We are a survey contractor working on beaches and in shallow water, and we build our own field equipment. We need an amphibious tracked crawler that carries or tows our instruments from dry sand to the seabed.

1. It drives over soft sand, through surf up to 1.5 m high, and along the seabed to 100 m depth. Salt water and sand are constant.
2. It carries 113 kg on its deck and tows with 890 N from the rear. Our instruments bolt to M6 threads on a 50 mm grid, three by six, and draw up to 250 W at 24 V.
3. It travels at 0.5 m/s or more and works six hours on a charge.
4. Ready to drive, without instruments, it stays within 1350 x 1350 mm, 1500 mm high and 210 kg.
5. It comes apart by hand, without tools, into loads for four people, at most 100 kg each.
6. One person changes a battery on the beach without tools. No battery weighs over 20 kg.
7. A lane 300 mm wide down its middle stays 170 mm clear of the ground.
8. It sees ahead in dark water, measures its travel over the bed, and reports by sound when submerged. In water up to 10 m deep it also keeps a radio link.
9. Someone walking behind can stop it by hand. It holds still without power, and a dead vehicle can be made to roll for towing without opening anything watertight.
10. People will pull on whatever stands up. 200 N sideways, one metre above the ground, does no harm.
11. We need twelve a year. This is premium equipment: reliability comes before price, but tooling must suit twelve. Wearing parts are replaced in our own workshop.
12. We have a general machine shop with sheet work, welding, printing and electronics benches, and suppliers for castings, mouldings, forming, coating, gears and marine components.

## Design

**What the beach and the seabed ask for**

I take the crawler at 188 kg, an estimate from its parts, against a design aim of 177 kg. With 113 kg on deck it weighs 301 kg, or 2,950 N.
- Straight tow in soft sand, with rolling resistance assumed at 0.2 of the weight: 890 + 590 = 1,480 N.
- At 100 m the water presses with about 1.0 MPa.

**1. Two pontoons pinned to a small chassis**

A single hull between the tracks has fewer joints, but it is one 188 kg lift and breaks the 100 kg limit. I split the vehicle into two pontoons of about 70 kg and a chassis of about 47 kg. Four 12 mm pins with R-clips hold each pontoon. Tapered lugs guide the joint, and ledges set its height so that the holes line up.

**2. A bought belt sets the running gear**

A moulded belt of our own needs a tool that 24 belts a year can't repay. I use a snowmobile track, 381 mm wide with 42 pitches of 64 mm.
- Fifteen-pocket sprockets and an 864 mm wheelbase give a ground pressure of 2,950 / (2 x 381 x 864) = 4.5 kPa.
- Four acetal road wheels per pontoon carry the weight. Polyethylene rails stand 2.5 mm clear and bear only where the belt is pushed in.
- The idler moves 40 mm back to free the belt and 16 mm forward for wear, on M10 screws.
- In reverse at peak torque the idler axle takes about 2.5 kN. That bends it to 1,257 N x 62 mm / 1,461 mm³ = 53 MPa.

**3. The drive sits inside the belt loop**

Motors in the chassis would need a shaft coupling to be lined up at each pinning. A sealed pod in each pontoon leaves only plugs to connect.
- The sprocket's pitch radius is 15 x 64 / 2π = 153 mm, so straight towing needs 1,480 x 0.153 / 2 = 113 N m a side. The 80:1 reducer is rated at 120 N m, and the 2 N m motor gives 160 N m before losses.
- Turning under full tow, with ground friction of 0.6, needs about 183 N m on the harder-working side. The reducer's peak is 192 N m. The motor must then give over 183 / 80 = 2.3 N m, and its peak torque is still to be specified.
- Grip less rolling resistance is 0.6 - 0.2 = 0.4 of the weight, so 890 N needs 2,225 N on the tracks. With an empty deck the crawler has 1,844 N and must carry about 39 kg of ballast to tow on sand; that makes it 227 kg, over the 210 kg limit, and the seabed needs more, so grip and ballast are still to be worked out.
- 3,000 rpm / 80 x 0.96 m a turn gives 0.6 m/s.
- The drive shaft runs in two 6008 bearings, so belt pull doesn't load the reducer. Its 24 mm neck sees about 72 MPa of shear at 192 N m.
- Two 25 bar seals with grease between them keep the sea out, and a V-ring keeps sand from them.

**4. Holding still, and rolling when dead**

Each motor has a spring-applied brake: 2.4 x 80 = 192 N m at the sprocket. To free a dead crawler, take out one M8 screw per side, lift off the hub cap, draw the splined dog that joins shaft and hub, and put the cap back. No pressure seal is opened. A freed crawler has no brake, so it must first be chocked or on the tow line.

**5. Batteries in the pontoons**

One central battery would weigh about 34 kg, over the limit. I use two packs of 54 V and 48 Ah, which give 5,184 Wh. With a 250 W payload throughout, 40 Ah packs would last only about five hours, and six hours need about 40 x 6 / 5 = 48 Ah a pack. Cells of 6 Ah instead of 5 Ah give that in the same size. A pack's 120 cells, taken at 75 g each, weigh 9 kg; with its board, leads and sleeve it weighs about 10 kg, and about 18 kg in its milled case. It slides out sideways after three straps with thumb screws are released and its lead is unplugged at the chassis.

**6. Flat boxes against 1.0 MPa**

Round housings resist pressure better, and I use them for drives, camera and lamp. Batteries and electronics fit flat boxes, which need thick lids.
- Electronics lid, 18 mm over a 190 mm span: 6 x (1.0 x 190² / 8) / 18² = 84 MPa.
- Battery lid, 10 mm over 136 mm: 139 MPa.
- Case floors, both 12 mm thick, with their edges held by the walls: about 125 and 64 MPa, and more beside the connector holes.
- 6061-T6 yields at about 276 MPa. Lid bow also strains the screws, by estimate to 320 MPa of their 450 MPa yield, so this needs a pressure test.

The nose is a flooded shell that carries no pressure, so it can be printed nylon.

**7. Deck, clearance and mast**

Two 25 mm square rails carry the deck load to 12 mm cross members. With the load over the grid's outer row, one rail takes 830 N. That gives 830 N x 568 mm / 4 over 1,771 mm³ at the M8 hole, or 67 MPa.

The rear cross member arches to 190 mm over the middle. Its legs come down to 100 mm beside the tracks, and the guards over the drive plugs to 172 mm. Both lie outside the lane.

The mast is a 35 x 3 mm tube. With 200 N at one metre its bolt hole sees about 67 MPa. A gusset under its foot passes the load to rail and cross member, past the 6 mm deck. The mast folds to the rear.

**8. Links, sensors and leads**

Lamp, camera, sonar, Doppler log and acoustic modem are carried on board. A radio on the mast would go under with it, so the radio rides in a float on a 12 m tether. Strops take the tether's pull, not its plugs. A float left ashore on deeper dives leaves the shallows without a link, so it must be made to go under with the crawler, at 1.0 MPa; its weight and buoyancy have to be worked out.

Each pack feeds its own servo drive, and both feed a 600 W, 24 V converter through diodes. Outside plugs are keyed by function. The five 24 V and Ethernet sockets are alike, and so are the left and right ones of a kind. Sensor leads run under the deck's edges and leave the payload area free.

**Making twelve a year**

- Laser-cut 6061-T6: side plates, cross members, deck. Their critical holes are drilled afterwards. Bolting avoids softening the temper by welding.
- Milled 6061-T6: battery and electronics cases, lugs, mast foot.
- Turned: drive housings, shafts, spacers, acetal wheels. Running journals are stainless steel, ground and hard-chromed.
- Routed sheet: sprockets, idlers, rails.
- Laser-cut and bent 5052: battery straps and plug guards.
- Nylon powder printing for the nose; vacuum forming for the float's ASA shells.
- Bought: belts, motors, reducers, bearings, seals, packs, connectors, sensors and electronic modules.

**Putting it together**

1. Build each drive pod on the bench, close it, test it under vacuum, and fit its hub and sprockets.
2. Screw lugs, rails, wheels and spacers to the inner plate, then add pod, idler and outer plate.
3. Fit dog and hub cap, work the belt on with the idler back, and tension it.
4. Slide in and strap the battery, then fit the drive plugs and their guard.
5. Wire and close the electronics case, and join it to rails, deck, cross members, nose and mast.
6. Pin on the pontoons, hang up the float, plug in the leads, and hang up the coiled tether.

**Short of grip and radio**

The model that follows still has a float for the surface only and no ballast. Both hold up its release.

**Check against the brief**

| Need | Verdict |
|---|---|
| Soft sand | 4.5 kPa on the ground; sinking to be tested |
| Surf, 1.5 m | the waves' push against grip is to be worked out; to be tested |
| Constant salt water and sand | anodes, seals and V-rings fitted; corrosion and wear to be tested |
| Depth, 100 m | to be tested; the suppliers must confirm the depth rating of connectors, satellite antenna and beacon |
| Deck load, 113 kg, on the M6 grid | met, 67 of 276 MPa in the rails |
| Tow, 890 N | not shown for the drives, which have only about a twentieth to spare on assumed sand (113 of 120 N m straight, 183 of 192 N m turning); missed for want of grip with an empty deck; sand and grip to be tested, since the crawler is lighter under water, and motor and reducer sized to the result |
| Payload, 24 V 250 W | met, all 24 V loads take 14.3 x 24 = 343 W of the converter's 600 W |
| 0.5 m/s | met, 0.6 m/s |
| Six hours | met at 670 W average (7.7 h); not shown if the payload draws 250 W throughout, about six hours by estimate, with nothing to spare for cold or age; to be tested; missed if it also tows 890 N on sand throughout at 0.5 m/s, 5,184 / (1,480 x 0.5 + 250) = 5.2 h before losses; the buyer must say how long it tows, which sizes the packs |
| Size | met, 1220 x 1219 x 1326 of 1350 x 1350 x 1500 mm |
| 210 kg | met by estimate without ballast, 188 kg, to be weighed; missed with the ballast for towing with an empty deck, 227 kg |
| Loads of 100 kg, no tools | met by estimate, about 70 kg |
| Battery, 20 kg, no tools | mass met by estimate, about 18 kg; the thumb screws have nylon patches, so turning them by hand is to be tested, and another lock fitted if they are too stiff |
| 170 mm clear lane | met, 189 mm at its edges |
| Sight, travel, sound link | equipment fitted; to be tested |
| Radio to 10 m depth | to be tested in current; deeper than its tether allows, the float stays ashore, and the link is missed in the shallows too |
| Stop by hand | met, button 956 mm above ground |
| Hold and dead tow | hold met, 2 x 192 / 0.153 = 2,510 N against a grip of 0.6 x 2,950 = 1,770 N; dead tow met by drawing the dogs; rolling drag to be tested |
| 200 N pull | met by the mast, 67 of 276 MPa; the fittings clamped to it are to be tested |
| Workshop repair | met; belts, wheels, bushes and the sprocket's wear sleeve can be renewed |
| Tooling for twelve | met, only the float's shells need moulds |
| Cost | not costed |

design.py (build123d, millimetres) builds the pieces and their assembly, and ends with product, the parts list, where each made piece names the folder of its shop programs. Its other words: bodies: what moves as one, the first standing still; joins: how the copies of a body hold; joints: a tree, each at 0 in the pose drawn; stops: copies that meet at the end of a range; couples: gears, screws, belts and cables; rolls: how it runs on the floor; cables: drawn only; order: each copy with the way it comes from, and how far; show: about six seconds of the product at work; along: threaded on before the wire is fixed; carries: the load of its use; yearly: how many are made in a year; spec: the ratings, loads, sizes and flows of such a product; drives: what moves each axis; tools: tool points with their payload; harnesses: wires and cables with their ends, holds and runs, cut to length. Part 1 of 5:

FILE: design.py
"""Amphibious tracked crawler: two track pontoons pinned to a chassis with sensor deck, mast and stowed radio float."""

import math
from functools import cache

from build123d import *

# The nose points to -y. In a pontoon, u runs outward from the belt's middle and w upward from the axles.

# ---- Track belt: a 15 inch snowmobile track of 2.52 inch pitch
GAUGE, AXLE_Z = 838, 178
BELT_W, BELT_T, BELT_R = 381, 6, 150
PITCH, PITCHES, TEETH = 64, 42, 15
WHEELBASE = (PITCHES - TEETH) * PITCH / 2
AXLE_Y = WHEELBASE / 2
ROD_PHASE = 1 / 3  # of a pitch, from the top of the idler to the first cross rod
ROW_U, WINDOW_W, WINDOW_MARGIN = 110, 24, 7
TREAD_H = AXLE_Z - BELT_R
TREADS = [[(-186, -70), (-28, 28), (70, 186)], [(-186, -128), (-72, -24), (24, 72), (128, 186)], [(-186, -54), (54, 186)]]
KNOB_PITCH, RIB_PITCH = 20, 6
COG_U, COG_W, COG_H, COG_TAPER = 124, 26, 13, 2  # inner drive lugs
HORN_U, HORN_W, HORN_H = 41, 20, 16  # guide horns on the centre band, between the wheels
CLIP_W, CLIP_T = 22, 1.5

# ---- Pontoon frame and running gear
PLATE_U, PLATE_T, PLATE_R, PLATE_FRONT = 155, 6, 138, -512
FACE_U = PLATE_U + PLATE_T
SPACER_Y, ROAD_Y, SPACER_W = 240, 90, 115
SPACERS = [(y, w) for y in (-SPACER_Y, SPACER_Y) for w in (-SPACER_W, SPACER_W)]
ROAD_AXLES = [(y, -SPACER_W) for y in (-ROAD_Y, ROAD_Y)]
BAR_D, JOURNAL_D = 25, 20
IDLER_AXLE_D = 24.6  # under its chrome; the 25 mm bushes close when they are pressed in, and again in the cold
RAIL_T, RAIL_L, RAIL_LIFT = 25, 524, 2.5  # the rails guide the belt, and stand clear of it so that the wheels carry
RAIL_U = ROW_U - RAIL_T / 2
IDLER_T, IDLER_WEB, IDLER_RIM, IDLER_RELIEF, IDLER_LEAD, IDLER_TIES, IDLER_TIE_R = 60, 30, 15, 3, 2, 3, 75
IDLER_U = RAIL_U + RAIL_T - IDLER_T  # idlers and rails guide the drive lugs with the same face
IDLER_TREAD = ROW_U - WINDOW_W / 2 - 2 - IDLER_U  # it ends short of the windows by the belt's side play
ROAD_U, ROAD_W, ROAD_BAR_D = IDLER_U - 0.5, RAIL_U - IDLER_U - 0.5, 30  # idlers and road wheels guide the horns with the same face
LIP_W, LIP_SEAT, WHEEL_SEAL_D, STEADY_SEAL_D = 4, 4.2, 26, 58  # double-lip sealing rings SD 20 x 26 x 4 and SD 50 x 58 x 4
BUSH_FLANGE_D, IDLER_WIPER_W = 35, 6  # V-rings VA-25 and VA-35 at their fitted width, on the two sides of each idler's bush
SLIDE_TRAVEL, SLIDE_SPARE, SLIDE_U, TONGUE_L, TONGUE_W = 40, 16, 124.5, 44, 32
SLIDE_BOSS = SLIDE_U - IDLER_U - IDLER_WEB - 2
TENSION_U, ANCHOR_L, ANCHOR_PITCH = 141, 24, 34
ANCHOR_Y = PLATE_FRONT + ANCHOR_L / 2
LUG_L, LUG_T, LUG_H, LUG_PITCH = 42, 27, 50, 32
LUG_PLAY, LUG_LEAD, LEDGE_OUT, LEDGE_T = 0.5, (10, 5), 8, 10
ANODES = [(-335, 10), (10, 100)]
WASHOUTS = [(-150, 5), (60, 0)]  # openings that let sand out and the battery lead in
LEAD_CLIPS = [(205, 18), (205, -14)]  # motor lead, encoder lead

# ---- Drive pod, along u
POD_D, POD_BORE, POD_START, POD_END, POD_SCREW_R, POD_SCREWS = 146, 122, -149, 69, 67, 8
POD_LAND, POD_RIB_D, POD_RIB_W, POD_RAMP, POD_WAIST, POD_FLANGE_T = 30, 150, 2, 25, 130, 10
CAP_U, CAP_D, CAP_ANODE = -207, 118, (0, -30)
CAP_PORTS = {"motor": (27, 27), "encoder": (-27, 27), "vent": (0, 0)}  # y and w from the axle: both plugs stand above the ground clearance
ELBOW_PORTS, NUT_SEAT_D, NUT_SEAT_DEPTH = ("motor", "encoder"), 27, 5  # these sockets are turned until their keyed elbows point up, and locked by a nut inside
FENDER_W, FENDER_H, FENDER_T, FENDER_BEND = 22, 56, 6, 8  # the plug guard: its middle above the axle, its height, sheet and inner radius
FENDER_RISE, FENDER_CROWN, FENDER_RAMP, FENDER_END, FENDER_PITCH = 86, 48, 65, 126, (224, 32)
WEAR_D, WIPER_W = 152, 8  # the inner sprocket's journal, and its V-rings VL-150
MOTOR_L, BRAKE_L, BRAKE_D, REDUCER_U, REDUCER_L, RATIO = 76, 54, 60, 47, 106, 80
MOTOR_U = REDUCER_U - REDUCER_L
MOTOR_SQUARE, MOTOR_PILOT, MOTOR_HOLES = 86, 73, 69.6  # NEMA 34
REDUCER_SCREW_R, SHAFT_BORE_END, SHAFT_RELIEF, SHAFT_RELIEF_D = 51, 91, (84, 89), 25
SPLINE_D, SPLINE_BORE, SPLINE_MODULE, SPLINE_TEETH, SPLINE_GAP = 22, 19.5, 1.25, 16, 2.324  # DIN 5480, 22 x 1.25 x 16
BEARING_BORE, BEARING_D, BEARING_W = 40, 68, 15  # 6008
BEARINGS_U, NOSE_D, NOSE_END, EXCLUDER_W = (53, 74), 84, 115, 9  # V-ring VA-85
SEALS_U, SEAL_DS, SEAL_W, SEAL_LAND = (93, 106), (52, 62), 7, 38  # the land is thinner than the bearing that passes over it
HUB_U, HUB_END, HUB_D, HUB_FLANGE_D, HUB_BORE, HUB_SCREW_R, HUB_SLEEVE_D = 117, 181, 50, 108, 34, 42, 14
SHAFT_D, HUB_BUSH_L, HUB_BUSH_FLANGE, HUB_CAP_T = 30, 37, (42, 2), 4
SHAFT_JOURNAL = SHAFT_D - 0.2  # the hub's bush closes when it is pressed in, and must still turn freely here
SHAFT_END = HUB_END + 0.4  # the cap seats on the shaft, and leaves the hub end play
DOG_T, DOG_W, DOG_RING_D, DOG_SPAN, DOG_ROOM, DOG_BORE, DOG_TEETH = 8, 14, 39, 62, 42, 26, 22  # 20 degree teeth of the spline's module
DOG_U = HUB_END - DOG_T
SHAFT_NECK = [(SHAFT_JOURNAL, DOG_U - 17), (24, DOG_U - 11), (24, DOG_U - 3), (SHAFT_JOURNAL, DOG_U)]  # the hob runs out in it
SPROCKET_U, SPROCKET_T, SPROCKET_TIES, SPROCKET_TIE_R = 127, 20, 5, 104
STEADY_D, STEADY_SCREW_R, STEADY_IN, STEADY_T = 66, 41, 11, 10

# ---- Seals and sealed cases
CORD, GROOVE_W, GROOVE_H = 3.53, 4.7, 2.8
PORT_D, PORT_PITCH, PORT_L, PORT_GROOVE = 12.7, 1.27, 14, 1.1  # 1/2-20 UNF bulkhead port
PLUG_SEAT, PLUG_L, ELBOW_H, ELBOW_L, GLAND_L = 8, 45, 14, 34, 20
INSERT_D, INSERT_L, KEY_R, KEY_WS = 9, 12, 5.8, (3, 1.6)  # a socket's bore, with a wide and a narrow keyway
# Pins, amps and the narrow key's angle from the wide one. Each pin-out has its own angle, so no plug enters a socket that is wired otherwise.
KEYING = {"Battery": (3, 25, 55), "Motor": (3, 25, 180), "Power": (2, 25, 305), "Encoder": (8, 5, 80), "Signal": (8, 5, 205), "Stop": (5, 5, 105),
          "Compass": (4, 5, 130), "Modem": (4, 5, 230), "Antenna": (4, 5, 280), "Beacon": (2, 5, 155), "Lamp": (3, 5, 255)}
LID_SPIGOT, LID_LEAD, CASE_R, RIM_W, RIM_T, GROOVE_OUT, SCREW_EDGE = 2, 0.5, 14, 18, 10, 4.5, 5.5
SMALL_ANODE_D, SMALL_ANODE_T, ANODE_THREAD = 25, 10, 7.5  # anodising insulates, so each housing has an anode of its own
BATTERY_ROOM, BATTERY_DEPTH, BATTERY_WALL, BATTERY_FLOOR, BATTERY_LID_T, BATTERY_SCREWS = (440, 136), 96, 8, 12, 10, (9, 2)
BATTERY_U = FACE_U + RIM_T - BATTERY_DEPTH - BATTERY_FLOOR
PACK, PACK_Y, BATTERY_PORT_Y, BATTERY_VENT, BATTERY_ANODE = (380, 132, 90), 28, -190, -40, 40
BATTERY_KEY_R, BATTERY_LEAD = 8, 3
RUNNER_D, RUNNER_END_D, RUNNER_Y = 16, 8, 150
RUNNER_W = BATTERY_ROOM[1] / 2 + BATTERY_WALL + RUNNER_D / 2 + 0.5
HANDLE_YS, HANDLE_W, HANDLE_T, HANDLE_PITCH = (-78, 78), 22, 4, 160
STRAP_YS, STRAP_W, STRAP_T, STRAP_SPAN, STRAP_END, STRAP_SCREW_W = (-197, 0, 197), 30, 3, 95, 134, 120
STRAP_PAD = (140, 28, 3)
STRAP_RISE = RIM_T + BATTERY_LID_T + 2  # the strap squeezes its pad by a third

# ---- Chassis
CROSS_Y, CROSS_T, CROSS_TOP_X = 290, 12, 148
CROSS_IN, CROSS_OUT = CROSS_Y - CROSS_T / 2, CROSS_Y + CROSS_T / 2
FRONT_ARCH, REAR_ARCH = (124, 240), (156, 190)  # the rear arch sets the ground clearance
PIN_X, PIN_ZS, PIN_D, PIN_HOLE, EAR_R = 237, (119, 260), 12, 12.3, 19
PIN_REACH = GAUGE / 2 - FACE_U - PIN_X  # from the pins to the pontoon's inner plate
LEG_HOLE, LEG_HOLE_D = (182, 176), 18
DECK_Z, DECK_T, DECK_W, DECK_L, DECK_FRONT = 366, 6, 305, 660, -355
DECK_TOP = DECK_Z + DECK_T
BEAM, BEAM_X, BEAM_SCREW_YS = 25, 101, (-195, -65, 65, 195)
BEAM_Z = DECK_Z - BEAM / 2
TOW_Z = 215
DOWEL_D, DOWEL_L, DECK_EDGE_XS = 12, 20, (-120, -75, 75, 120)
PAYLOAD_GRID, PAYLOAD_YS = (50, 50, 3, 6), (-110, 0, 110)  # M6 in the deck, M8 in the rails
# The sensors' leads run under the deck's overhangs, and leave its top to the payload
LEAD_SLOT_X, LEAD_SLOT, LEAD_SLOT_YS = 130, (90, 26), (-150, 112)
DECK_TIES = {"lamp": [(-138, -40), (-138, 40)], "sonar": [(-124, -60), (-124, 20)], "camera": [(138, -40), (138, 40)], "log": [(124, -60), (124, 20)]}
LEAD_CLAMP_AT, LEAD_CLAMP, LEAD_CLAMP_PITCH, LEAD_D = (32, -334), (34, 22, 18), 20, 6
NOSE_TIP_Y, NOSE_TIP_W, NOSE_TIP_H, NOSE_Z, NOSE_WALL = -572, 140, 43, 245, 4
NOSE_SCREWS = [(x, z) for x in (-130, 130) for z in (265, 345)]
NOSE_TOP_SCREWS, NOSE_SEAM_X, NOSE_SEAM = [(-132, -343), (132, -343)], 66, (1, 0.6)
BOSS_Y, BOSS_D, BOSS_TOP, BOSS_ROOF, LOG_SCREW_R = -416, 120, 376, 6, 40

# ---- Electronics case, which hangs lid down under the deck
BOX_ROOM, BOX_DEPTH, BOX_WALL, BOX_FLOOR, BOX_RIM_T, BOX_LID_T, BOX_SCREWS = (190, 500), 78, 12, 12, 15, 18, (3, 7)
BOX_RIM_W, BOX_GROOVES = 24, (GROOVE_OUT, 11)
BOX_TOP = DECK_Z - BEAM
BOX_RIM = BOX_TOP - BOX_FLOOR - BOX_DEPTH
TRAY_T, TRAY_SIZE, TRAY_Y, BOARD_GAP, BOARD_T = 4, (184, 420), -36, 7, 1.6
TRAY_Z = BOX_TOP - BOX_FLOOR - TRAY_T
TRAY_SCREWS = [(-50, -215), (50, -215), (0, -48), (-55, 140), (0, 140)]
TOP_PORTS = {name: (44 * (k % 4 - 1.5), 186 + 50 * (k // 4)) for k, name in enumerate(["stop", "sonar", "log", "camera", "antenna", "beacon", "modem", "compass"])}
SIDE_PORT_Z, SIDE_PORTS = 282, {"battery": -195, "motor": -105, "encoder": -60, "service": 130}
WALL_PORTS, BOX_ANODE_Y = {"lamp": (-1, 175), "payload power": (-1, 220), "payload data": (1, 220)}, 60
TETHER_PORT, TETHER_CLIP, TETHER_EYE = (-40, 286), (70, 262), (126, 316)
POWER_BOARD, POWER_BOARD_AT = (170, 96), (0, -193)
INTERFACE_BOARD, INTERFACE_BOARD_AT = (114, 100), (-32, 120)
BOARD_EDGE = 5  # edge to mounting holes
# The boards' connectors and fuse holders, as seen on their parts' side
POWER_PLUGS = {"J1": (-47, -24), "J2": (47, -24), "J3": (-52, 36), "J4": (52, 36), "J5": (0, 16), "J6": (-14, 27.75)}
POWER_FUSES = {"F1": (-22, -24), "F2": (22, -24), "F3": (-70, 22), "F4": (70, 22), "F5": (0, -4)}
INTERFACE_PLUGS = {"inlet": (37, -41, 0), "right bus": (20, -41, 0), "contactors": (2.5, -41, 0), "left bus": (-15, -41, 0), "computer": (-35, -41, 0), "switch": (-49, -10, 90), "depth": (49, -6, 90),
                   "leak": (49, 10, 90), "lamp": (35, 41, 0), "payload power": (21.5, 41, 0), "stop": (5, 41, 0), "antenna": (-12, 41, 0), "beacon": (-26, 41, 0), "modem": (-39.5, 41, 0)}
PLUG_SIZES = {"JST GH 4": (6.2, 4.2, 3), "JST GH 6": (8.8, 4.2, 3), "JST GH 8": (11.2, 4.2, 3), "JST XH 5": (14.8, 5.7, 5), "JST XH 8": (22.3, 5.7, 5),
              "XT30": (10.2, 5.2, 6), "XT60": (15.5, 8.2, 8), "MR30": (11.7, 5.5, 6), "MR60": (19, 8, 8)}
XT60_PITCH, XT60_CONTACT_D = 7.2, 4.5
# Bought modules: width, length, height, and their sockets (x, y as seen from the deck)
MODULES = {
    "Servo drive": ((60, 70, 22), {"power": (0, -26, "XT30"), "motor": (0, -10, "MR30"), "encoder": (0, 10, "JST GH 8"), "bus": (0, 26, "JST XH 5")}),
    "Converter": ((76, 88, 22), {"in": (20, -32, "XT30"), "out": (-15, 25, "XT60")}),
    "Navigation computer": ((76, 88, 22), {"io": (-18, 20, "JST XH 8"), "net": (18, 20, "JST GH 4"), "imu": (-20, -25, "JST GH 4"), "compass": (26, -5, "JST GH 4")}),
    "Ethernet switch": ((52, 84, 18), {"power": (-13, -30, "XT30"), "computer": (13, -30, "JST GH 4"), "tether": (-13, -8, "JST GH 6"), "payload data": (13, -8, "JST GH 6"),
                                       "sonar": (-17, 22, "JST GH 6"), "log": (0, 22, "JST GH 6"), "camera": (17, 22, "JST GH 6")}),
    "Inertial unit": ((36, 36, 22), {"port": (0, 0, "JST GH 4")}),
}
MODULES_AT = {"Servo drive": [(52, -95), (-52, -95)], "Converter": [(-46, 10)], "Navigation computer": [(46, 10)], "Ethernet switch": [(58, 120)], "Inertial unit": [(0, -95)]}
EAR_L, EAR_T = 9, 3

# ---- Deck sensors
BEZEL_T, PANE_T, PORT_FLANGE_T, END_WALL = 8, 10, 14, 12
GLAND_LEAD, GLAND_ANGLE = 2.5, 20  # the cone that leads a window's O-ring into its bore
BEZEL_HOLES, LAMP_BEZEL_SCREWS, CAMERA_BEZEL_SCREWS = 12, 4, 6
LAMP_AT, LAMP_D, LAMP_BODY_D, LAMP_L, LAMP_PANE, LAMP_SCREW_R = (-110, -357, 423), 98, 80, 50, 64, 41.5
POST_X, POST, POST_H, POST_FIX, POST_SCREW_ZS, LAMP_PLATE_T, LAMP_FIX_R = -50, 25, 75, 6, (405, 433), 10, 33
CAMERA_AT, CAMERA_D, CAMERA_BODY_D, CAMERA_L, CAMERA_PANE, CAMERA_SCREW_R = (109, -352, 436), 108, 100, 160, 74, 46.5
SADDLE_YS, SADDLE_W, SADDLE_T, SADDLE_SCREWS, BAND_W, BAND_T = (-318, -250), 72, 36, [(-28, -11), (28, 11)], 9, 1.6
SONAR_AT, SONAR_D, SONAR_H, SONAR_FOOT, SONAR_SCREW_R = (-31, -233), 100, 86, 11, 57

# ---- Mast, float and tether
MAST_X, MAST_Y, MAST_D, MAST_WALL, MAST_Z, MAST_TOP = 124, 256, 35, 3, 398, 1283
MAST_BORE = MAST_D + 0.3
FOOT_W, FOOT_L, FOOT_H, FOOT_BASE, FOOT_PITCH, KNOB_Z, MAST_BOLT_Z = 56, 50, 146, 18, 26, 414, 503
GUSSET_W, GUSSET_FRONT, GUSSET_SCREW_YS, GUSSET_END_X = 35, 166, (180, 220), 137
GUSSET_X = BEAM_X + (BEAM + GUSSET_W) / 2
BRACKET_ZS, BRACKET_T, WING_X, U_BOLT_D = (626, 778), 34, 38, 8
MODEM_X, MODEM_D, MODEM_Z, MODEM_L, GUARD_H = 90, 82, 575, 267, 80
SHELF_T, SHELF_SCREWS, ANTENNA_X, ANTENNA_PITCH = 8, [(30, -14), (30, 14)], -102, 70
SHELF_Z = BRACKET_ZS[0] + BRACKET_T
COMPASS, COMPASS_PITCH = (34, 30, 16), 44
STOP_Z, STOP_BRACKET_T, STOP_BOX, STOP_BOX_Y, STOP_PITCH, BUTTON_Z, SWITCH_Z, BUTTON_TRAVEL = 872, 12, (64, 50, 100), 45, 46, 72, 24, 5  # behind the float
COLLAR_T = 15
ARM_Z, ARM_T, CLEAT_Z, CLEAT_T, BEACON_D, BEACON_PITCH, MAST_CAP_T = 1148, 12, 1231, 12, 72, 58, 8
COLLAR_ZS = [BRACKET_ZS[0] - COLLAR_T, SHELF_Z + SHELF_T, BRACKET_ZS[1] - COLLAR_T, ARM_Z - COLLAR_T]
FLOAT_AT, FLOAT_R, FLOAT_FLANGE_R, FLOAT_WALL, FLOAT_SCREW_R, FLOAT_SCREWS = (114, 98, 930), 135, 155, 3.5, 149, 24
FLOAT_TRAY_T, FLOAT_SEAL_D, FLOAT_EYE, FLOAT_SLOT, FLOAT_STROP = 8, 279, 184, (24, 12), (-24, 172)
FLOAT_PORT_TILT, RADIO_PITCH, RADIO_Y, KEEL_Y = 55, 92, 68, 36
FLOAT_FLAT, SPOT_FACE_D, SPOT_FACE = 2, 32, 0.5  # how far the port's flat lies under the dome, and the seat cut in it
SHELL_SEAT = FLOAT_TRAY_T / 2
COIL_AT, TETHER_D, BEAD_D, BEAD_L = (100, 30, 1096), 8, 38, 52
HOOK_D, HOOK_R, HOOK_TOP, HOOK_BEND, HOOK_TIP = 6, 12, 24, 135, 10
# The coil, turn by turn from the strap that holds it
TETHER_TURNS = [
    [(105, 270, -662), (147, 249, -584), (192, 190, -472), (212, 110, -344), (206, 46, -223), (166, 30, -100), (117, 25, -18), (56, 15, 9)],
    [(0, 10, 14), (-87, 12, -15), (-163, -26, -112), (-205, -38, -213), (-171, -46, -316), (-103, -49, -349), (-26, -44, -320), (46, -39, -273), (116, -40, -212), (153, -40, -145), (132, -31, -70), (80, -17, -9)],
    [(0, 0, 19), (-95, -1, -53), (-130, 0, -130), (-150, -13, -226), (-158, -22, -340), (-120, -20, -451), (-39, -20, -512), (49, -20, -520), (139, -20, -476), (195, -19, -380), (209, -18, -275), (200, -20, -201), (180, -18, -107), (134, 10, -21), (60, 7, 1)],
    [(0, 0, 9), (-60, -17, -33), (-77, -58, -98), (-93, -65, -178), (-104, -68, -264), (-94, -70, -375), (-74, -72, -459), (-32, -74, -483), (17, -77, -445), (50, -76, -377), (71, -77, -311), (98, -83, -210), (123, -79, -115), (105, -59, -34), (53, -28, -8)],
    [(0, -10, 4), (-52, -26, -26), (-100, -70, -114), (-124, -79, -194), (-117, -79, -263), (-72, -87, -293), (-6, -95, -293), (53, -92, -236), (100, -76, -162), (103, -54, -82), (64, -47, -19)],
    [(0, -10, 14), (-44, -53, -35), (-62, -71, -136), (-90, -85, -234), (-118, -97, -314), (-92, -111, -360), (-23, -123, -364), (49, -115, -301), (139, -106, -232), (208, -105, -154), (219, -97, -58), (180, -85, 11), (111, -63, 36), (62, -25, 5)],
    [(0, 0, -2), (-52, -33, -48), (-45, -79, -180), (-45, -84, -245), (5, -74, -272), (78, -61, -265), (117, -58, -204), (136, -63, -142), (147, -67, -66), (89, -39, -24)],
    [(0, 0, -13), (-28, -12, -29), (-23, -68, -143), (-42, -53, -265), (-62, -36, -353), (-40, -37, -397), (21, -43, -375), (79, -44, -319), (131, -39, -283), (162, -38, -239), (186, -42, -162), (161, -47, -62), (78, -37, -32)],
    [(0, -10, -7), (-33, -25, -28), (-7, -72, -145), (-6, -72, -211), (17, -71, -227), (67, -70, -197), (94, -50, -122), (84, -3, -54)],
    [(0, 10, -7), (-51, -16, -47), (-95, -54, -120), (-120, -42, -221), (-103, -51, -302), (-53, -55, -330), (19, -53, -293), (82, -61, -225), (113, -56, -129), (95, -3, -52)],
    [(0, 10, 4), (-57, 2, -45), (-102, -37, -175), (-93, -23, -304), (-81, -21, -383), (-31, -19, -388), (40, -21, -331), (107, -19, -243), (167, -10, -149), (190, -11, -78), (174, -18, -1), (112, -11, 40), (64, -3, 1)],
    [(0, 10, -18), (-49, 16, -21), (-74, -33, -102), (-105, -15, -160), (-141, 25, -104), (-106, 46, -8), (-92, 48, 13)],
]
BEAD_POINTS = [12, 18, 21, 23, 31, 38, 45, 55, 66, 71, 77, 79, 82, 94]  # the points of the tether that carry a cable float
CHAFE_SLEEVE = (150, 235)  # along the tether

UP, DOWN = (Align.CENTER, Align.CENTER, Align.MIN), (Align.CENTER, Align.CENTER, Align.MAX)
COARSE = {3: 0.5, 4: 0.7, 5: 0.8, 6: 1, 8: 1.25, 10: 1.5, 12: 1.75}
M8_DEPTH = 22
SIDES = {"left": 1, "right": -1}


# ======== Features that many pieces share

def ring(radius, count, start=0):
    return [(radius * math.cos(a), radius * math.sin(a)) for a in (math.radians(start + 360 * k / count) for k in range(count))]


def corners(dx, dy):
    return [(x, y) for x in (-dx / 2, dx / 2) for y in (-dy / 2, dy / 2)]


def facing(point, out, x_dir=None):
    """A place whose z axis points along out."""
    return Plane(origin=point, z_dir=out, x_dir=x_dir).location


def on_top(points, z):
    return [Pos(x, y, z) for x, y in points]


def from_below(points, z):
    return [Pos(x, y, z) * Rot(180, 0, 0) for x, y in points]


def outline(points, plane=Plane.XY):
    """A sketch through corners (x, y), or (x, y, radius) where they are rounded."""
    flat = [p[:2] for p in points]
    clockwise = sum(a[0] * b[1] - a[1] * b[0] for a, b in zip(flat, flat[1:] + flat[:1])) < 0
    with BuildSketch(plane) as sketch:
        Polygon(*(flat[::-1] if clockwise else flat), align=None)
        for x, y, radius in (p for p in points if len(p) == 3):
            fillet(sketch.vertices().sort_by_distance((x, y, 0))[0], radius)
    return sketch.sketch


def both_sides(half):
    """The corners of an outline that is symmetric about x = 0."""
    return [*half, *((-p[0], *p[1:]) for p in reversed(half))]


def section(*points):
    """The half section of a round piece through (diameter, z)."""
    return outline([(p[0] / 2, *p[1:]) for p in points], Plane.XZ)


def drill(places, d, depth):
    with Locations(*places):
        Cylinder(d / 2, depth, align=DOWN, mode=Mode.SUBTRACT)


def tap(places, d, depth):
    """Blind threads, drilled two pitches deeper."""
    drill(places, d, depth)
    drill(places, round(d - COARSE[d] + 0.01, 1), depth + 2 * COARSE[d])


def countersink(places, d, head):
    with Locations(*places):
        Cone(d / 2, head / 2, (head - d) / 2, align=DOWN, mode=Mode.SUBTRACT)


def receptacle(place, kind):
    across, thick, deep = PLUG_SIZES[kind]
    with Locations(place):
        Box(across + 0.6, thick + 0.6, deep + 0.5, align=DOWN, mode=Mode.SUBTRACT)


def gland(place):
    """The moulded sleeve where a lead leaves its unit."""
    with Locations(place):
        Cone(7, 5, GLAND_L, align=UP)


def keyway(width, to, z0, z1, angle=0):
    """A hub's keyway to DIN 6885, at an angle from +x."""
    with Locations(Pos(0, 0, z0) * Rot(0, 0, angle)):
        Box(to, width, z1 - z0, align=(Align.MIN, Align.CENTER, Align.MIN), mode=Mode.SUBTRACT)


def flank_points(teeth, angle, thickness, root, tip, steps):
    """Points on the involute flanks of a spline whose teeth are so thick on the pitch circle."""
    pitch = SPLINE_MODULE * teeth
    pressure = lambda d: math.acos(min(pitch * math.cos(math.radians(angle)) / d, 1))
    involute = lambda d: math.tan(pressure(d)) - pressure(d)
    half_tooth = lambda d: math.degrees(thickness / pitch + involute(pitch) - involute(d))
    sizes = [root + (tip - root) * k / steps for k in range(steps + 1)]
    flanks = [ring(d / 2, teeth, s * half_tooth(d)) for s in (-1, 1) for d in sizes[::-s]]
    return [point for tooth in zip(*flanks) for point in tooth]


def spline_points(hub, steps=2):
    """The reducer's spline, or the hub that takes it; fit 9H / 8f."""
    return flank_points(SPLINE_TEETH, 30, SPLINE_GAP + (0.03 if hub else -0.03), *(d - 0.2 * SPLINE_MODULE * (not hub) for d in (SPLINE_BORE, SPLINE_D)), steps)


def dog_points(dog, steps=2):
    """The teeth on the drive shaft's end, or their gaps in the drive dog, which slides on by hand."""
    root, tip = (DOG_BORE, SHAFT_D + 0.5) if dog else (SPLINE_MODULE * (DOG_TEETH - 2.5), SHAFT_JOURNAL - 0.01)
    return flank_points(DOG_TEETH, 20, math.pi * SPLINE_MODULE / 2 + 0.08 * dog, root, tip, steps)


def spline(points, z):
    with BuildSketch(Plane.XY.offset(z)) as sketch:
        with BuildLine():
            for k in range(0, len(points), 3):
                Line(points[k - 1], points[k])
                ThreePointArc(*points[k:k + 3])
        make_face()
    return sketch.sketch


def keyseat(width, length, floor, z):
    """The sketch of a shaft's keyseat, on its floor."""
    with BuildSketch(Plane.YZ.offset(floor)) as seat:
        with Locations((0, z)):
            SlotOverall(length, width, rotation=90)
    return seat.sketch


def round_room(room, out, z=0):
    """The outline that lies so far outside a case's room."""
    with BuildSketch(Plane.XY.offset(z)) as sketch:
        RectangleRounded(room[0] + 2 * out, room[1] + 2 * out, CASE_R + out)
    return sketch.sketch


def seal_groove(room, out, z=0):
    return round_room(room, out + GROOVE_W / 2, z) - round_room(room, out - GROOVE_W / 2, z)


def lid_screws(room, counts, rim=RIM_W):
    along = lambda size, n: [(size - 50) * (k / (n - 1) - 0.5) for k in range(n)]
    return [*((x, s * (room[1] / 2 + rim - SCREW_EDGE)) for s in (-1, 1) for x in along(room[0], counts[0])),
            *((s * (room[0] / 2 + rim - SCREW_EDGE), y) for s in (-1, 1) for y in along(room[1], counts[1]))]


# ======== Track belt

def on_belt(pitches):
    """The place on the belt's inner face so many pitches along it, z pointing outward."""
    s, arc = (pitches + ROD_PHASE) % PITCHES * PITCH, TEETH * PITCH / 2
    back, s = divmod(s, arc + WHEELBASE)
    return Rot(180 * back, 0, 0) * Pos(0, max(s - arc, 0) - AXLE_Y, 0) * Rot(180 * min(s / arc, 1), 0, 0) * Pos(0, 0, BELT_R)


@cache
def inner_lug(width, height):
    with BuildPart() as lug:
        extrude(outline(both_sides([(5, -height), (11, 3)]), Plane.YZ), width / 2, both=True)
        extrude(outline(both_sides([(width / 2 - COG_TAPER, -height), (width / 2, 3)]), Plane.XZ), PITCH / 2, both=True, mode=Mode.INTERSECT)
    return lug.part


def tread_row(spans):
    """One cross rod in its rubber ridge, with its knobbed tread lugs, two drive lugs and two guide horns."""
    with BuildPart() as row:
        extrude(outline(both_sides([(12, CLIP_T), (12, 7), (6, 11)]), Plane.YZ), BELT_W / 2 - 1, both=True)
        for start, end in spans:
            length = end - start - 14
            extrude(outline(both_sides([(4.5, 9), (2, TREAD_H - 4)]), Plane.YZ.offset(start + 7)), length)
            gaps = round(length / KNOB_PITCH)
            with Locations(*[(start + 7 + k * length / gaps, (-1) ** k, 8) for k in range(gaps + 1)]):
                Cone(8, 4, TREAD_H - 8, align=UP)
        for u, width, height in ((COG_U, COG_W, COG_H), (HORN_U, HORN_W, HORN_H)):
            with Locations(*[(s * (u + width / 2), 0, 0) for s in (-1, 1)]):
                add(inner_lug(width, height))
    return row.part


@cache
def make_track_belt():
    rows = [tread_row(spans) for spans in TREADS]
    ribs = [(on_belt(k + 0.5 + j * RIB_PITCH / PITCH) * Pos(0, 0, BELT_T + 0.3)).position for k in range(PITCHES) for j in range(-2, 3)]
    with BuildPart() as belt:
        with BuildSketch(Plane.YZ):
            SlotCenterToCenter(WHEELBASE, 2 * (BELT_R + BELT_T))
            SlotCenterToCenter(WHEELBASE, 2 * BELT_R, mode=Mode.SUBTRACT)
            with Locations(*[(p.Y, p.Z) for p in ribs]):
                Circle(1.2, mode=Mode.SUBTRACT)
        extrude(amount=BELT_W / 2, both=True)
        with BuildSketch(Plane.YZ.offset(ROW_U), Plane.YZ.offset(-ROW_U)):  # the ribs end in a smooth margin beside the windows
            SlotCenterToCenter(WHEELBASE, 2 * (BELT_R + BELT_T + 0.5))
            SlotCenterToCenter(WHEELBASE, 2 * BELT_R + BELT_T, mode=Mode.SUBTRACT)
        extrude(amount=WINDOW_W / 2 + WINDOW_MARGIN, both=True)
        with Locations((ROW_U, 0, 0), (-ROW_U, 0, 0)):
            Box(WINDOW_W, 2 * WHEELBASE, 3 * BELT_R, mode=Mode.SUBTRACT)
        add([on_belt(k) * rows[k % len(rows)] for k in range(PITCHES)])
    return belt.part


@cache
def make_track_clip():
    with BuildPart() as clip:
        extrude(outline(both_sides([(13.5, 0), (13.5, 7.8), (8, 11.5), (8, 9.7), (12, 7), (12, CLIP_T)]), Plane.YZ), CLIP_W / 2, both=True)
    return clip.part


# ======== Pontoon frame (flat pieces: x along the pontoon, y up)

LUGS = [(s * (CROSS_IN - LUG_PLAY - LUG_T / 2), z - AXLE_Z) for s in (-1, 1) for z in PIN_ZS]
LUG_SCREWS = [(y, w + s * LUG_PITCH / 2) for y, w in LUGS for s in (-1, 1)]
ANCHOR_SCREWS = [(ANCHOR_Y, s * ANCHOR_PITCH / 2) for s in (-1, 1)]
STRAP_SCREWS = [(y, s * STRAP_SCREW_W) for y in STRAP_YS for s in (-1, 1)]
RUNNERS = corners(2 * RUNNER_Y, 2 * RUNNER_W)
POD_HOLES = ring(POD_SCREW_R, POD_SCREWS, 180 / POD_SCREWS)
STEADY_HOLES = ring(STEADY_SCREW_R, 4, 45)
FENDER_SCREWS = [(AXLE_Y + y, FENDER_W + w) for y, w in corners(*FENDER_PITCH)]
CLIP_ARM = 13  # a P-clip's screw from its cable


def side_plate():
    with BuildSketch() as plate:
        with Locations((AXLE_Y, 0)):
            Circle(PLATE_R)
            Rectangle(AXLE_Y - PLATE_FRONT, 2 * PLATE_R, align=(Align.MAX, Align.CENTER))
        fillet(plate.vertices().group_by(Axis.X)[0], 100)
        with Locations((-AXLE_Y + (SLIDE_TRAVEL - SLIDE_SPARE) / 2, 0)):
            RectangleRounded(TONGUE_L + SLIDE_TRAVEL + SLIDE_SPARE, TONGUE_W + 0.4, 4, mode=Mode.SUBTRACT)
        with Locations(*SPACERS, *ROAD_AXLES):
            Circle(4.5, mode=Mode.SUBTRACT)
        with Locations(*ANCHOR_SCREWS):
            Circle(3.3, mode=Mode.SUBTRACT)
        with Locations(*RUNNERS):
            Circle(RUNNER_END_D / 2, mode=Mode.SUBTRACT)
    return plate.sketch


def battery_outline(play=0):
    """The battery case's walls. Its front corners are fuller, so that it enters its window one way round only."""
    length, width = (size + 2 * (BATTERY_WALL + play) for size in BATTERY_ROOM)
    with BuildSketch() as sketch:
        Rectangle(length, width)
        fillet(sketch.vertices().group_by(Axis.X)[0], BATTERY_KEY_R + play)
        fillet(sketch.vertices().group_by(Axis.X)[-1], CASE_R + BATTERY_WALL + play)
    return sketch.sketch


@cache
def make_inner_plate():
    with BuildPart() as plate:
        extrude(side_plate(), PLATE_T)
        with BuildSketch():
            with Locations(*WASHOUTS):
                RectangleRounded(160, 130, 30)
        extrude(amount=PLATE_T, mode=Mode.SUBTRACT)
        drill([Pos(AXLE_Y, 0, PLATE_T)], CAP_D + 0.4, PLATE_T)
        drill(on_top([(AXLE_Y + x, y) for x, y in POD_HOLES], PLATE_T), 5.5, PLATE_T)
        drill(on_top(LUG_SCREWS, PLATE_T), 8.4, PLATE_T)
        drill(on_top(ANODES + FENDER_SCREWS, PLATE_T), 6, PLATE_T)  # M6
        drill(on_top([(y, w + CLIP_ARM) for y, w in LEAD_CLIPS], PLATE_T), 5, PLATE_T)  # M5
    return plate.part


@cache
def make_outer_plate():
    with BuildPart() as plate:
        extrude(side_plate(), PLATE_T)
        extrude(battery_outline(0.5), PLATE_T, mode=Mode.SUBTRACT)
        drill([Pos(AXLE_Y, 0, PLATE_T)], STEADY_D + 1, PLATE_T)  # the steady bearing finds its place on the hub
        drill(on_top([(AXLE_Y + x, y) for x, y in STEADY_HOLES], PLATE_T), 5, PLATE_T)  # M5
        drill(on_top(STRAP_SCREWS, PLATE_T), 6, PLATE_T)  # M6
    return plate.part


def cross_bar(half, shoulder=None):
    """A round bar with an M8 thread in each end, turned down beyond its shoulders if it has any."""
    end = [(BAR_D, shoulder), (JOURNAL_D - 0.1, shoulder), (JOURNAL_D - 0.1, half - 1), (JOURNAL_D - 2.1, half)] if shoulder else [(BAR_D, half - 0.5), (BAR_D - 1, half)]
    with BuildPart() as bar:
        revolve(section((0, -half), *((d, -z) for d, z in reversed(end)), *end, (0, half)), Axis.Z)
        tap(on_top([(0, 0)], half) + from_below([(0, 0)], -half), 8, M8_DEPTH)
    return bar.part


@cache
def make_spacer():
    return cross_bar(PLATE_U, RAIL_U - 0.3)


@cache
def make_road_axle():
    """Its journals are ground and hard-chromed, and their tapered ends lead the wheels' seals on."""
    end = [(ROAD_BAR_D, ROAD_U), (JOURNAL_D - 0.1, ROAD_U), (JOURNAL_D - 0.1, PLATE_U - 2.5), (JOURNAL_D - 2.1, PLATE_U)]
    with BuildPart() as axle:
        revolve(section((0, -PLATE_U), *((d, -z) for d, z in reversed(end)), *end, (0, PLATE_U)), Axis.Z)
        tap(on_top([(0, 0)], PLATE_U) + from_below([(0, 0)], -PLATE_U), 8, M8_DEPTH)
    return axle.part


@cache
def make_idler_tie():
    return cross_bar(IDLER_U)


@cache
def make_sprocket_tie():
    """Its ends pass through the sprockets and drive them; the screws seat on metal."""
    return cross_bar(SPROCKET_U + SPROCKET_T, SPROCKET_U)


@cache
def make_battery_runner():
    """The battery case slides on it; the slide rails back it."""
    end = [(RUNNER_D, PLATE_U - 0.5), (RUNNER_END_D - 0.1, PLATE_U - 0.5), (RUNNER_END_D - 0.1, FACE_U - 1.5), (RUNNER_END_D - 1.5, FACE_U - 0.8)]
    with BuildPart() as runner:
        revolve(section((0, -end[-1][1]), *((d, -z) for d, z in reversed(end)), *end, (0, end[-1][1])), Axis.Z)
    return runner.part


@cache
def collar(bore, d, length, edge=0.5):
    with BuildPart() as part:
        revolve(section((bore, 0), (d - 2 * edge, 0), (d, edge), (d, length - edge), (d - 2 * edge, length), (bore, length)), Axis.Z)
    return part.part


@cache
def make_spacer_sleeve():
    return collar(JOURNAL_D + 0.2, 28, PLATE_U - RAIL_U - RAIL_T)


def sealed_bore(bore, seat, z0, z1):
    """From z1 down to z0: a plain bearing, packed with marine grease, between the seats of two lip rings."""
    end = [(seat + 0.5, 0), (seat, 0.6), (seat, LIP_SEAT), (bore + 1, LIP_SEAT), (bore, LIP_SEAT + 0.5)]
    return [*((d, z1 - z) for d, z in end), *((d, z0 + z) for d, z in reversed(end))]


@cache
def lip_ring(shaft, d):
    """One lip keeps the grease in, the other the sand out."""
    lip = shaft - 0.3
    half = [(lip, 0.9), (lip, 0.5), (shaft + 2, 0), (d - 0.6, 0), (d + 0.2, 0.6)]
    with BuildPart() as seal:
        revolve(section((shaft + 2, LIP_W / 2), *half, *((size, LIP_W - z) for size, z in reversed(half))), Axis.Z)
    return seal.part


@cache
def make_road_wheel():
    d = 2 * (BELT_R - SPACER_W) + 0.6
    with BuildPart() as wheel:
        revolve(section((d - 4, 0), (d, 2), (d, ROAD_W - 2), (d - 4, ROAD_W), *sealed_bore(JOURNAL_D + 0.15, WHEEL_SEAL_D, 0, ROAD_W)), Axis.Z)
    return wheel.part


@cache
def make_slide_rail():
    sole, back = SPACER_W - BELT_R + RAIL_LIFT, SPACER_W - RUNNER_W - RUNNER_D / 2 - 0.2
    with BuildPart() as rail:
        extrude(outline(both_sides([(RAIL_L / 2 - 50, sole, 100), (RAIL_L / 2, sole + 12, 8), (RAIL_L / 2, back, 12)])), RAIL_T)
        with BuildSketch():  # slots let the polyethylene grow about one round hole
            with Locations((-SPACER_Y, 0), (-ROAD_Y, 0), (ROAD_Y, 0)):
                SlotCenterToCenter(6, JOURNAL_D + 0.2)
            with Locations((SPACER_Y, 0)):
                Circle(JOURNAL_D / 2 + 0.1)
        extrude(amount=RAIL_T, mode=Mode.SUBTRACT)
    return rail.part


@cache
def make_idler_wheel():
    """Its tread runs on the belt's centre band. Beside it a lower rim passes clear under windows and clips, and guides the drive lugs."""
    tread, rim, lead = 2 * BELT_R, 2 * (BELT_R - IDLER_RELIEF), IDLER_LEAD
    with BuildPart() as wheel:
        revolve(section((0, 0), (tread - 2 * lead, 0), (tread, lead), (tread, IDLER_TREAD), (rim, IDLER_TREAD), (rim, IDLER_T - lead), (rim - 2 * lead, IDLER_T),
                        (rim - 2 * IDLER_RIM, IDLER_T), (rim - 2 * IDLER_RIM, IDLER_WEB), (0, IDLER_WEB)), Axis.Z)
        drill([Pos(0, 0, IDLER_WEB)], 27.9, IDLER_WEB)  # adds to the bush's own oversize; the slide block shuts its flange in
        drill(on_top(ring(94, 2 * IDLER_TIES, 30), IDLER_WEB), 62, IDLER_WEB)
        drill(on_top(ring(IDLER_TIE_R, IDLER_TIES), IDLER_WEB), 9, IDLER_WEB)
        drill(on_top(ring(IDLER_TIE_R, IDLER_TIES), IDLER_WEB), 20, IDLER_WEB - SPROCKET_T)
    return wheel.part


@cache
def make_idler_bush():
    with BuildPart() as bush:
        revolve(section((25, -28.5), (26.6, -28.5), (28, -27.3), (28, 0), (BUSH_FLANGE_D, 0), (BUSH_FLANGE_D, 1.5), (25, 1.5)), Axis.Z)
    return bush.part


@cache
def make_idler_axle():
    """It is ground and hard-chromed from end to end, and slides through both bushes by hand."""
    end = [(IDLER_AXLE_D, PLATE_U - 1), (IDLER_AXLE_D - 2, PLATE_U)]
    with BuildPart() as axle:
        revolve(section((0, -PLATE_U), *((d, -z) for d, z in reversed(end)), *end, (0, PLATE_U)), Axis.Z)
        drill([facing((-BAR_D / 2, 0, s * TENSION_U), (-1, 0, 0)) for s in (-1, 1)], 10, BAR_D)  # M10
    return axle.part


@cache
def make_slide_block():
    """Its boss reaches into the idler, takes the bush's end thrust and carries a V-ring."""
    height = PLATE_U - SLIDE_U - 0.3
    with BuildPart() as block:
        with BuildSketch():
            RectangleRounded(TONGUE_L, 48, 5)
        extrude(amount=height)
        with BuildSketch(Plane.XY.offset(height)):
            RectangleRounded(TONGUE_L, TONGUE_W, 5)
        extrude(amount=PLATE_T)
        Cylinder(BUSH_FLANGE_D / 2, SLIDE_BOSS, align=DOWN)
        chamfer(block.edges().sort_by(Axis.Z)[0], 0.5)
        Hole(BAR_D / 2)
        drill([facing((-TONGUE_L / 2, 0, TENSION_U - SLIDE_U), (-1, 0, 0))], 10.5, TONGUE_L)
    return block.part


@cache
def make_tension_anchor():
    with BuildPart() as anchor:
        with BuildSketch():
            RectangleRounded(ANCHOR_L, 50, 3)
        extrude(amount=26)
        tap(from_below([(0, -ANCHOR_PITCH / 2), (0, ANCHOR_PITCH / 2)], 0), 6, 16)
        drill([facing((-ANCHOR_L / 2, 0, PLATE_U - TENSION_U), (-1, 0, 0))], 10.3, ANCHOR_L)
    return anchor.part


@cache
def make_pontoon_lug():
    """Origin on the pin's axis, foot toward +x, z up. Its tapered nose finds the cross member, whose ear then rests on a ledge with the holes in line."""
    nose, ledge = PIN_REACH - LUG_L, -EAR_R - 0.1
    plan = lambda half, z: outline([(x, y) for y, x in both_sides([(half - LUG_LEAD[1], nose), (half, nose + LUG_LEAD[0]), (half, PIN_REACH)])], Plane.XY.offset(z))
    with BuildPart() as lug:
        extrude(plan(LUG_T / 2, ledge), LUG_H / 2 - ledge)
        extrude(plan(LUG_T / 2 + LEDGE_OUT, ledge), -LEDGE_T)
        drill([facing((0, LUG_T / 2, 0), (0, 1, 0))], PIN_HOLE, LUG_T)
        tap([facing((PIN_REACH, 0, s * LUG_PITCH / 2), (1, 0, 0)) for s in (-1, 1)], 8, M8_DEPTH)
    return lug.part


@cache
def anode(bore, d, thickness):
    """Its screw bonds it to the bare thread of what it protects."""
    with BuildPart() as zinc:
        revolve(section((bore, 0), (d, 0), (d - 0.3 * thickness, thickness), (bore, thickness)), Axis.Z)
    return zinc.part


# ======== Drive pod (z is the pontoon's u)

REDUCER_HOLES = ring(REDUCER_SCREW_R, 4, -12) + ring(REDUCER_SCREW_R, 4, 12)
HUB_HOLES = ring(HUB_SCREW_R, SPROCKET_TIES, 36)
TIE_HOLES = ring(SPROCKET_TIE_R, SPROCKET_TIES, 36)
CAP_GROOVES, NOSE_GROOVES = (POD_START + 8, POD_START + 16), (POD_END - 15, POD_END - 7)
SPIGOT_D = POD_BORE - 0.1


def spigot_grooves(middles):
    root = POD_BORE - 2 * GROOVE_H
    return [p for z in middles for p in ((SPIGOT_D, z - GROOVE_W / 2), (root, z - GROOVE_W / 2), (root, z + GROOVE_W / 2), (SPIGOT_D, z + GROOVE_W / 2))]


@cache
def make_drive_tube():
    """Both ends are alike; the wear sleeve sits on one of the lands, against its rib."""
    half = (POD_END - POD_START) / 2
    rib = half - POD_LAND
    end = [(POD_WAIST, rib - POD_RIB_W - POD_RAMP), (POD_RIB_D, rib - POD_RIB_W), (POD_RIB_D, rib), (POD_D - 0.1, rib), (POD_D - 0.1, half - 1), (POD_D - 2, half),
           (POD_BORE + 2, half), (POD_BORE, half - 3), (POD_BORE, half - 26), (120, half - 28)]
    with BuildPart() as tube:
        revolve(section(*end, *((d, -z) for d, z in reversed(end))), Axis.Z)
        tap(on_top(POD_HOLES, half) + from_below(POD_HOLES, -half), 5, 15)
    return tube.part


@cache
def make_wear_sleeve():
    """The inner sprocket's hard-chromed journal, which can be renewed."""
    length = SPROCKET_T + 2 * WIPER_W - 0.3
    with BuildPart() as sleeve:
        revolve(section((POD_D + 1, 0), (WEAR_D - 1, 0), (WEAR_D, 0.5), (WEAR_D, length - 0.5), (WEAR_D - 1, length), (POD_D, length), (POD_D, 0.5)), Axis.Z)
    return sleeve.part


@cache
def v_ring(seat, width):
    """A sand excluder: its body grips the seat from z = 0, and its lip presses on the face at z = width."""
    bore = seat - 2  # as sold it is smaller still, and is stretched on
    with BuildPart() as seal:
        revolve(section((bore, 0), (seat + 11, 0), (seat + 11, 0.5 * width), (seat + 3, 0.55 * width), (seat + 13, width - 1), (seat + 13, width + 0.2), (seat + 11, width + 0.2),
                        (seat, 0.65 * width), (bore, 0.65 * width)), Axis.Z)
    return seal.part

@cache
def make_drive_nose():
    """It holds the bearings and two seals; the room between the seals is packed with grease."""
    flange, shoulder = POD_END + POD_FLANGE_T, BEARINGS_U[1] + BEARING_W
    (first, second), (small, large) = SEALS_U, SEAL_DS
    with BuildPart() as nose:
        revolve(section((BEARING_D + 1, REDUCER_U), (SPIGOT_D - 2, REDUCER_U), (SPIGOT_D, REDUCER_U + 2), *spigot_grooves(NOSE_GROOVES), (SPIGOT_D, POD_END),
                        (POD_D - 1, POD_END), (POD_D - 1, flange - 1), (POD_D - 3, flange), (NOSE_D, flange), (NOSE_D, NOSE_END - 1), (NOSE_D - 2, NOSE_END),
                        (large + 1, NOSE_END), (large, NOSE_END - 1.5), (large, second), (small + 2, second), (small + 2, second - 3), (small, second - 5), (small, first),
                        (SEAL_LAND + 4, first), (SEAL_LAND + 4, shoulder + 1), (56, shoulder + 1), (56, shoulder), (BEARING_D, shoulder), (BEARING_D, REDUCER_U + 1)), Axis.Z)
        drill(on_top(POD_HOLES, flange), 5.5, POD_FLANGE_T)
        tap(from_below(REDUCER_HOLES, REDUCER_U), 6, 12)
    return nose.part


@cache
def make_drive_cap():
    """It closes the pod on the bench; its flat-ended cup then centres the pod in the inner plate."""
    end, floor, elbows = POD_START + 23, CAP_U + END_WALL, [CAP_PORTS[name] for name in ELBOW_PORTS]
    with BuildPart() as cap:
        revolve(section((0, CAP_U), (CAP_D - 4, CAP_U), (CAP_D, CAP_U + 2), (CAP_D, -PLATE_U), (POD_D - 2, -PLATE_U), (POD_D - 1, 0.5 - PLATE_U), (POD_D - 1, POD_START), (SPIGOT_D, POD_START),
                        *spigot_grooves(CAP_GROOVES), (SPIGOT_D, end - 2), (SPIGOT_D - 2, end), (106, end), (104, end - 1), (104, floor), (0, floor)), Axis.Z)
        drill(from_below(POD_HOLES, -PLATE_U), 5.5, PLATE_U + POD_START)
        drill(from_below([CAP_PORTS["vent"]], CAP_U), PORT_D, END_WALL)
        drill(from_below(elbows, CAP_U), PORT_D + 0.1, END_WALL)
        drill(on_top(elbows, floor), NUT_SEAT_D, NUT_SEAT_DEPTH)
        tap(from_below([CAP_ANODE], CAP_U), 4, ANODE_THREAD)
    return cap.part


@cache
def make_plug_guard():
    """A bow round the pod's plugs. Its ramps push stones aside, ahead and astern, and sand falls through it."""
    t, r, ramp = FENDER_T, FENDER_BEND, math.radians(FENDER_RAMP)
    foot, mitre = FENDER_CROWN + FENDER_RISE / math.tan(ramp), t * math.tan(ramp / 2)
    with BuildPart() as guard:
        extrude(outline(both_sides([(FENDER_CROWN, FENDER_RISE, r), (foot, 0, r + t), (FENDER_END, 0), (FENDER_END, t), (foot + mitre, t, r), (FENDER_CROWN + mitre, FENDER_RISE + t, r + t)]), Plane.XZ),
                FENDER_H / 2, both=True)
        fillet(guard.edges().filter_by(Axis.Z), t)
        drill(on_top(corners(*FENDER_PITCH), t), 6.6, t)
    return guard.part


@cache
def make_drive_shaft():
    start, land, (near, far) = BEARINGS_U[0], BEARINGS_U[1] + BEARING_W, SHAFT_RELIEF
    seat, journal, teeth = BEARING_BORE + 0.01, SHAFT_JOURNAL, SHAFT_NECK[2][1]  # k5, h8
    with BuildPart() as gaps:
        with Locations((0, 0, teeth)):
            Cylinder(SHAFT_D, SHAFT_END - teeth, align=UP)
        extrude(spline(dog_points(False), teeth), SHAFT_END - teeth, mode=Mode.SUBTRACT)
    with BuildPart() as shaft:
        revolve(section((SPLINE_D + 1, start), (BEARING_BORE - 1, start), (seat, start + 1), (seat, start + BEARING_W), (46, start + BEARING_W),
                        (46, BEARINGS_U[1]), (seat, BEARINGS_U[1]), (seat, land), (SEAL_LAND, land + 2), (SEAL_LAND, HUB_U - 2.5), (SEAL_LAND - 1.5, HUB_U), (journal, HUB_U),
                        *SHAFT_NECK, (journal, SHAFT_END - 0.5), (journal - 1, SHAFT_END), (0, SHAFT_END), (0, SHAFT_BORE_END), (SPLINE_BORE, SHAFT_BORE_END), (SPLINE_BORE, far),
                        (SHAFT_RELIEF_D, far), (SHAFT_RELIEF_D, near), (SPLINE_BORE, near), (SPLINE_BORE, start + 1)), Axis.Z)
        extrude(spline(spline_points(True), start), near - start, mode=Mode.SUBTRACT)
        add(gaps.part, mode=Mode.SUBTRACT)
        tap([Pos(0, 0, SHAFT_END)], 8, M8_DEPTH)
    return shaft.part


@cache
def make_sprocket_hub():
    """It rides on a bush on the drive shaft, and is driven only through the dog in the cross slots of its end. Its journal is ground and hard-chromed."""
    journal, recess, floor = HUB_D - 0.1, HUB_BUSH_FLANGE[0] + 1, HUB_U + HUB_BUSH_FLANGE[1]
    with BuildPart() as hub:
        revolve(section((recess, HUB_U), (HUB_FLANGE_D - 2, HUB_U), (HUB_FLANGE_D, HUB_U + 1), (HUB_FLANGE_D, SPROCKET_U), (journal, SPROCKET_U), (journal, DOG_U - 1.5), (HUB_D - 1, DOG_U),
                        (HUB_D - 1, HUB_END - 0.5), (HUB_D - 2, HUB_END), (DOG_ROOM, HUB_END), (DOG_ROOM, DOG_U), (HUB_BORE, DOG_U), (HUB_BORE, floor + 1), (HUB_BORE + 1, floor), (recess, floor)), Axis.Z)
        with BuildSketch(Plane.XY.offset(DOG_U)):
            Rectangle(DOG_SPAN, DOG_W)
            Rectangle(DOG_W, DOG_SPAN)
        extrude(amount=DOG_T, mode=Mode.SUBTRACT)
        drill(on_top(HUB_HOLES, SPROCKET_U), 8, SPROCKET_U - HUB_U)  # M8
    return hub.part


@cache
def make_hub_bush():
    d, t = HUB_BUSH_FLANGE
    with BuildPart() as bush:
        revolve(section((SHAFT_D + 1, 0), (d, 0), (d, t), (HUB_BORE + 0.08, t), (HUB_BORE + 0.08, HUB_BUSH_L - 1.2), (HUB_BORE - 1.4, HUB_BUSH_L), (SHAFT_D, HUB_BUSH_L), (SHAFT_D, 0.5)), Axis.Z)
    return bush.part


@cache
def make_drive_dog():
    """It couples shaft and hub. To tow a dead crawler, take off the hub cap, draw the dog out by its arms and put the cap back: the track then rolls free of the brake."""
    with BuildPart() as dog:
        with BuildSketch() as star:
            Circle(DOG_RING_D / 2)
            RectangleRounded(DOG_SPAN, DOG_W - 0.1, 3)
            RectangleRounded(DOG_W - 0.1, DOG_SPAN, 3)
            fillet([v for v in star.vertices() if math.hypot(v.X, v.Y) < DOG_RING_D / 2 + 0.1], 2)
        extrude(amount=DOG_T)
        extrude(spline(dog_points(True), 0), DOG_T, mode=Mode.SUBTRACT)
    return dog.part


@cache
def make_hub_cap():
    return collar(9, HUB_D, HUB_CAP_T, 0.8)
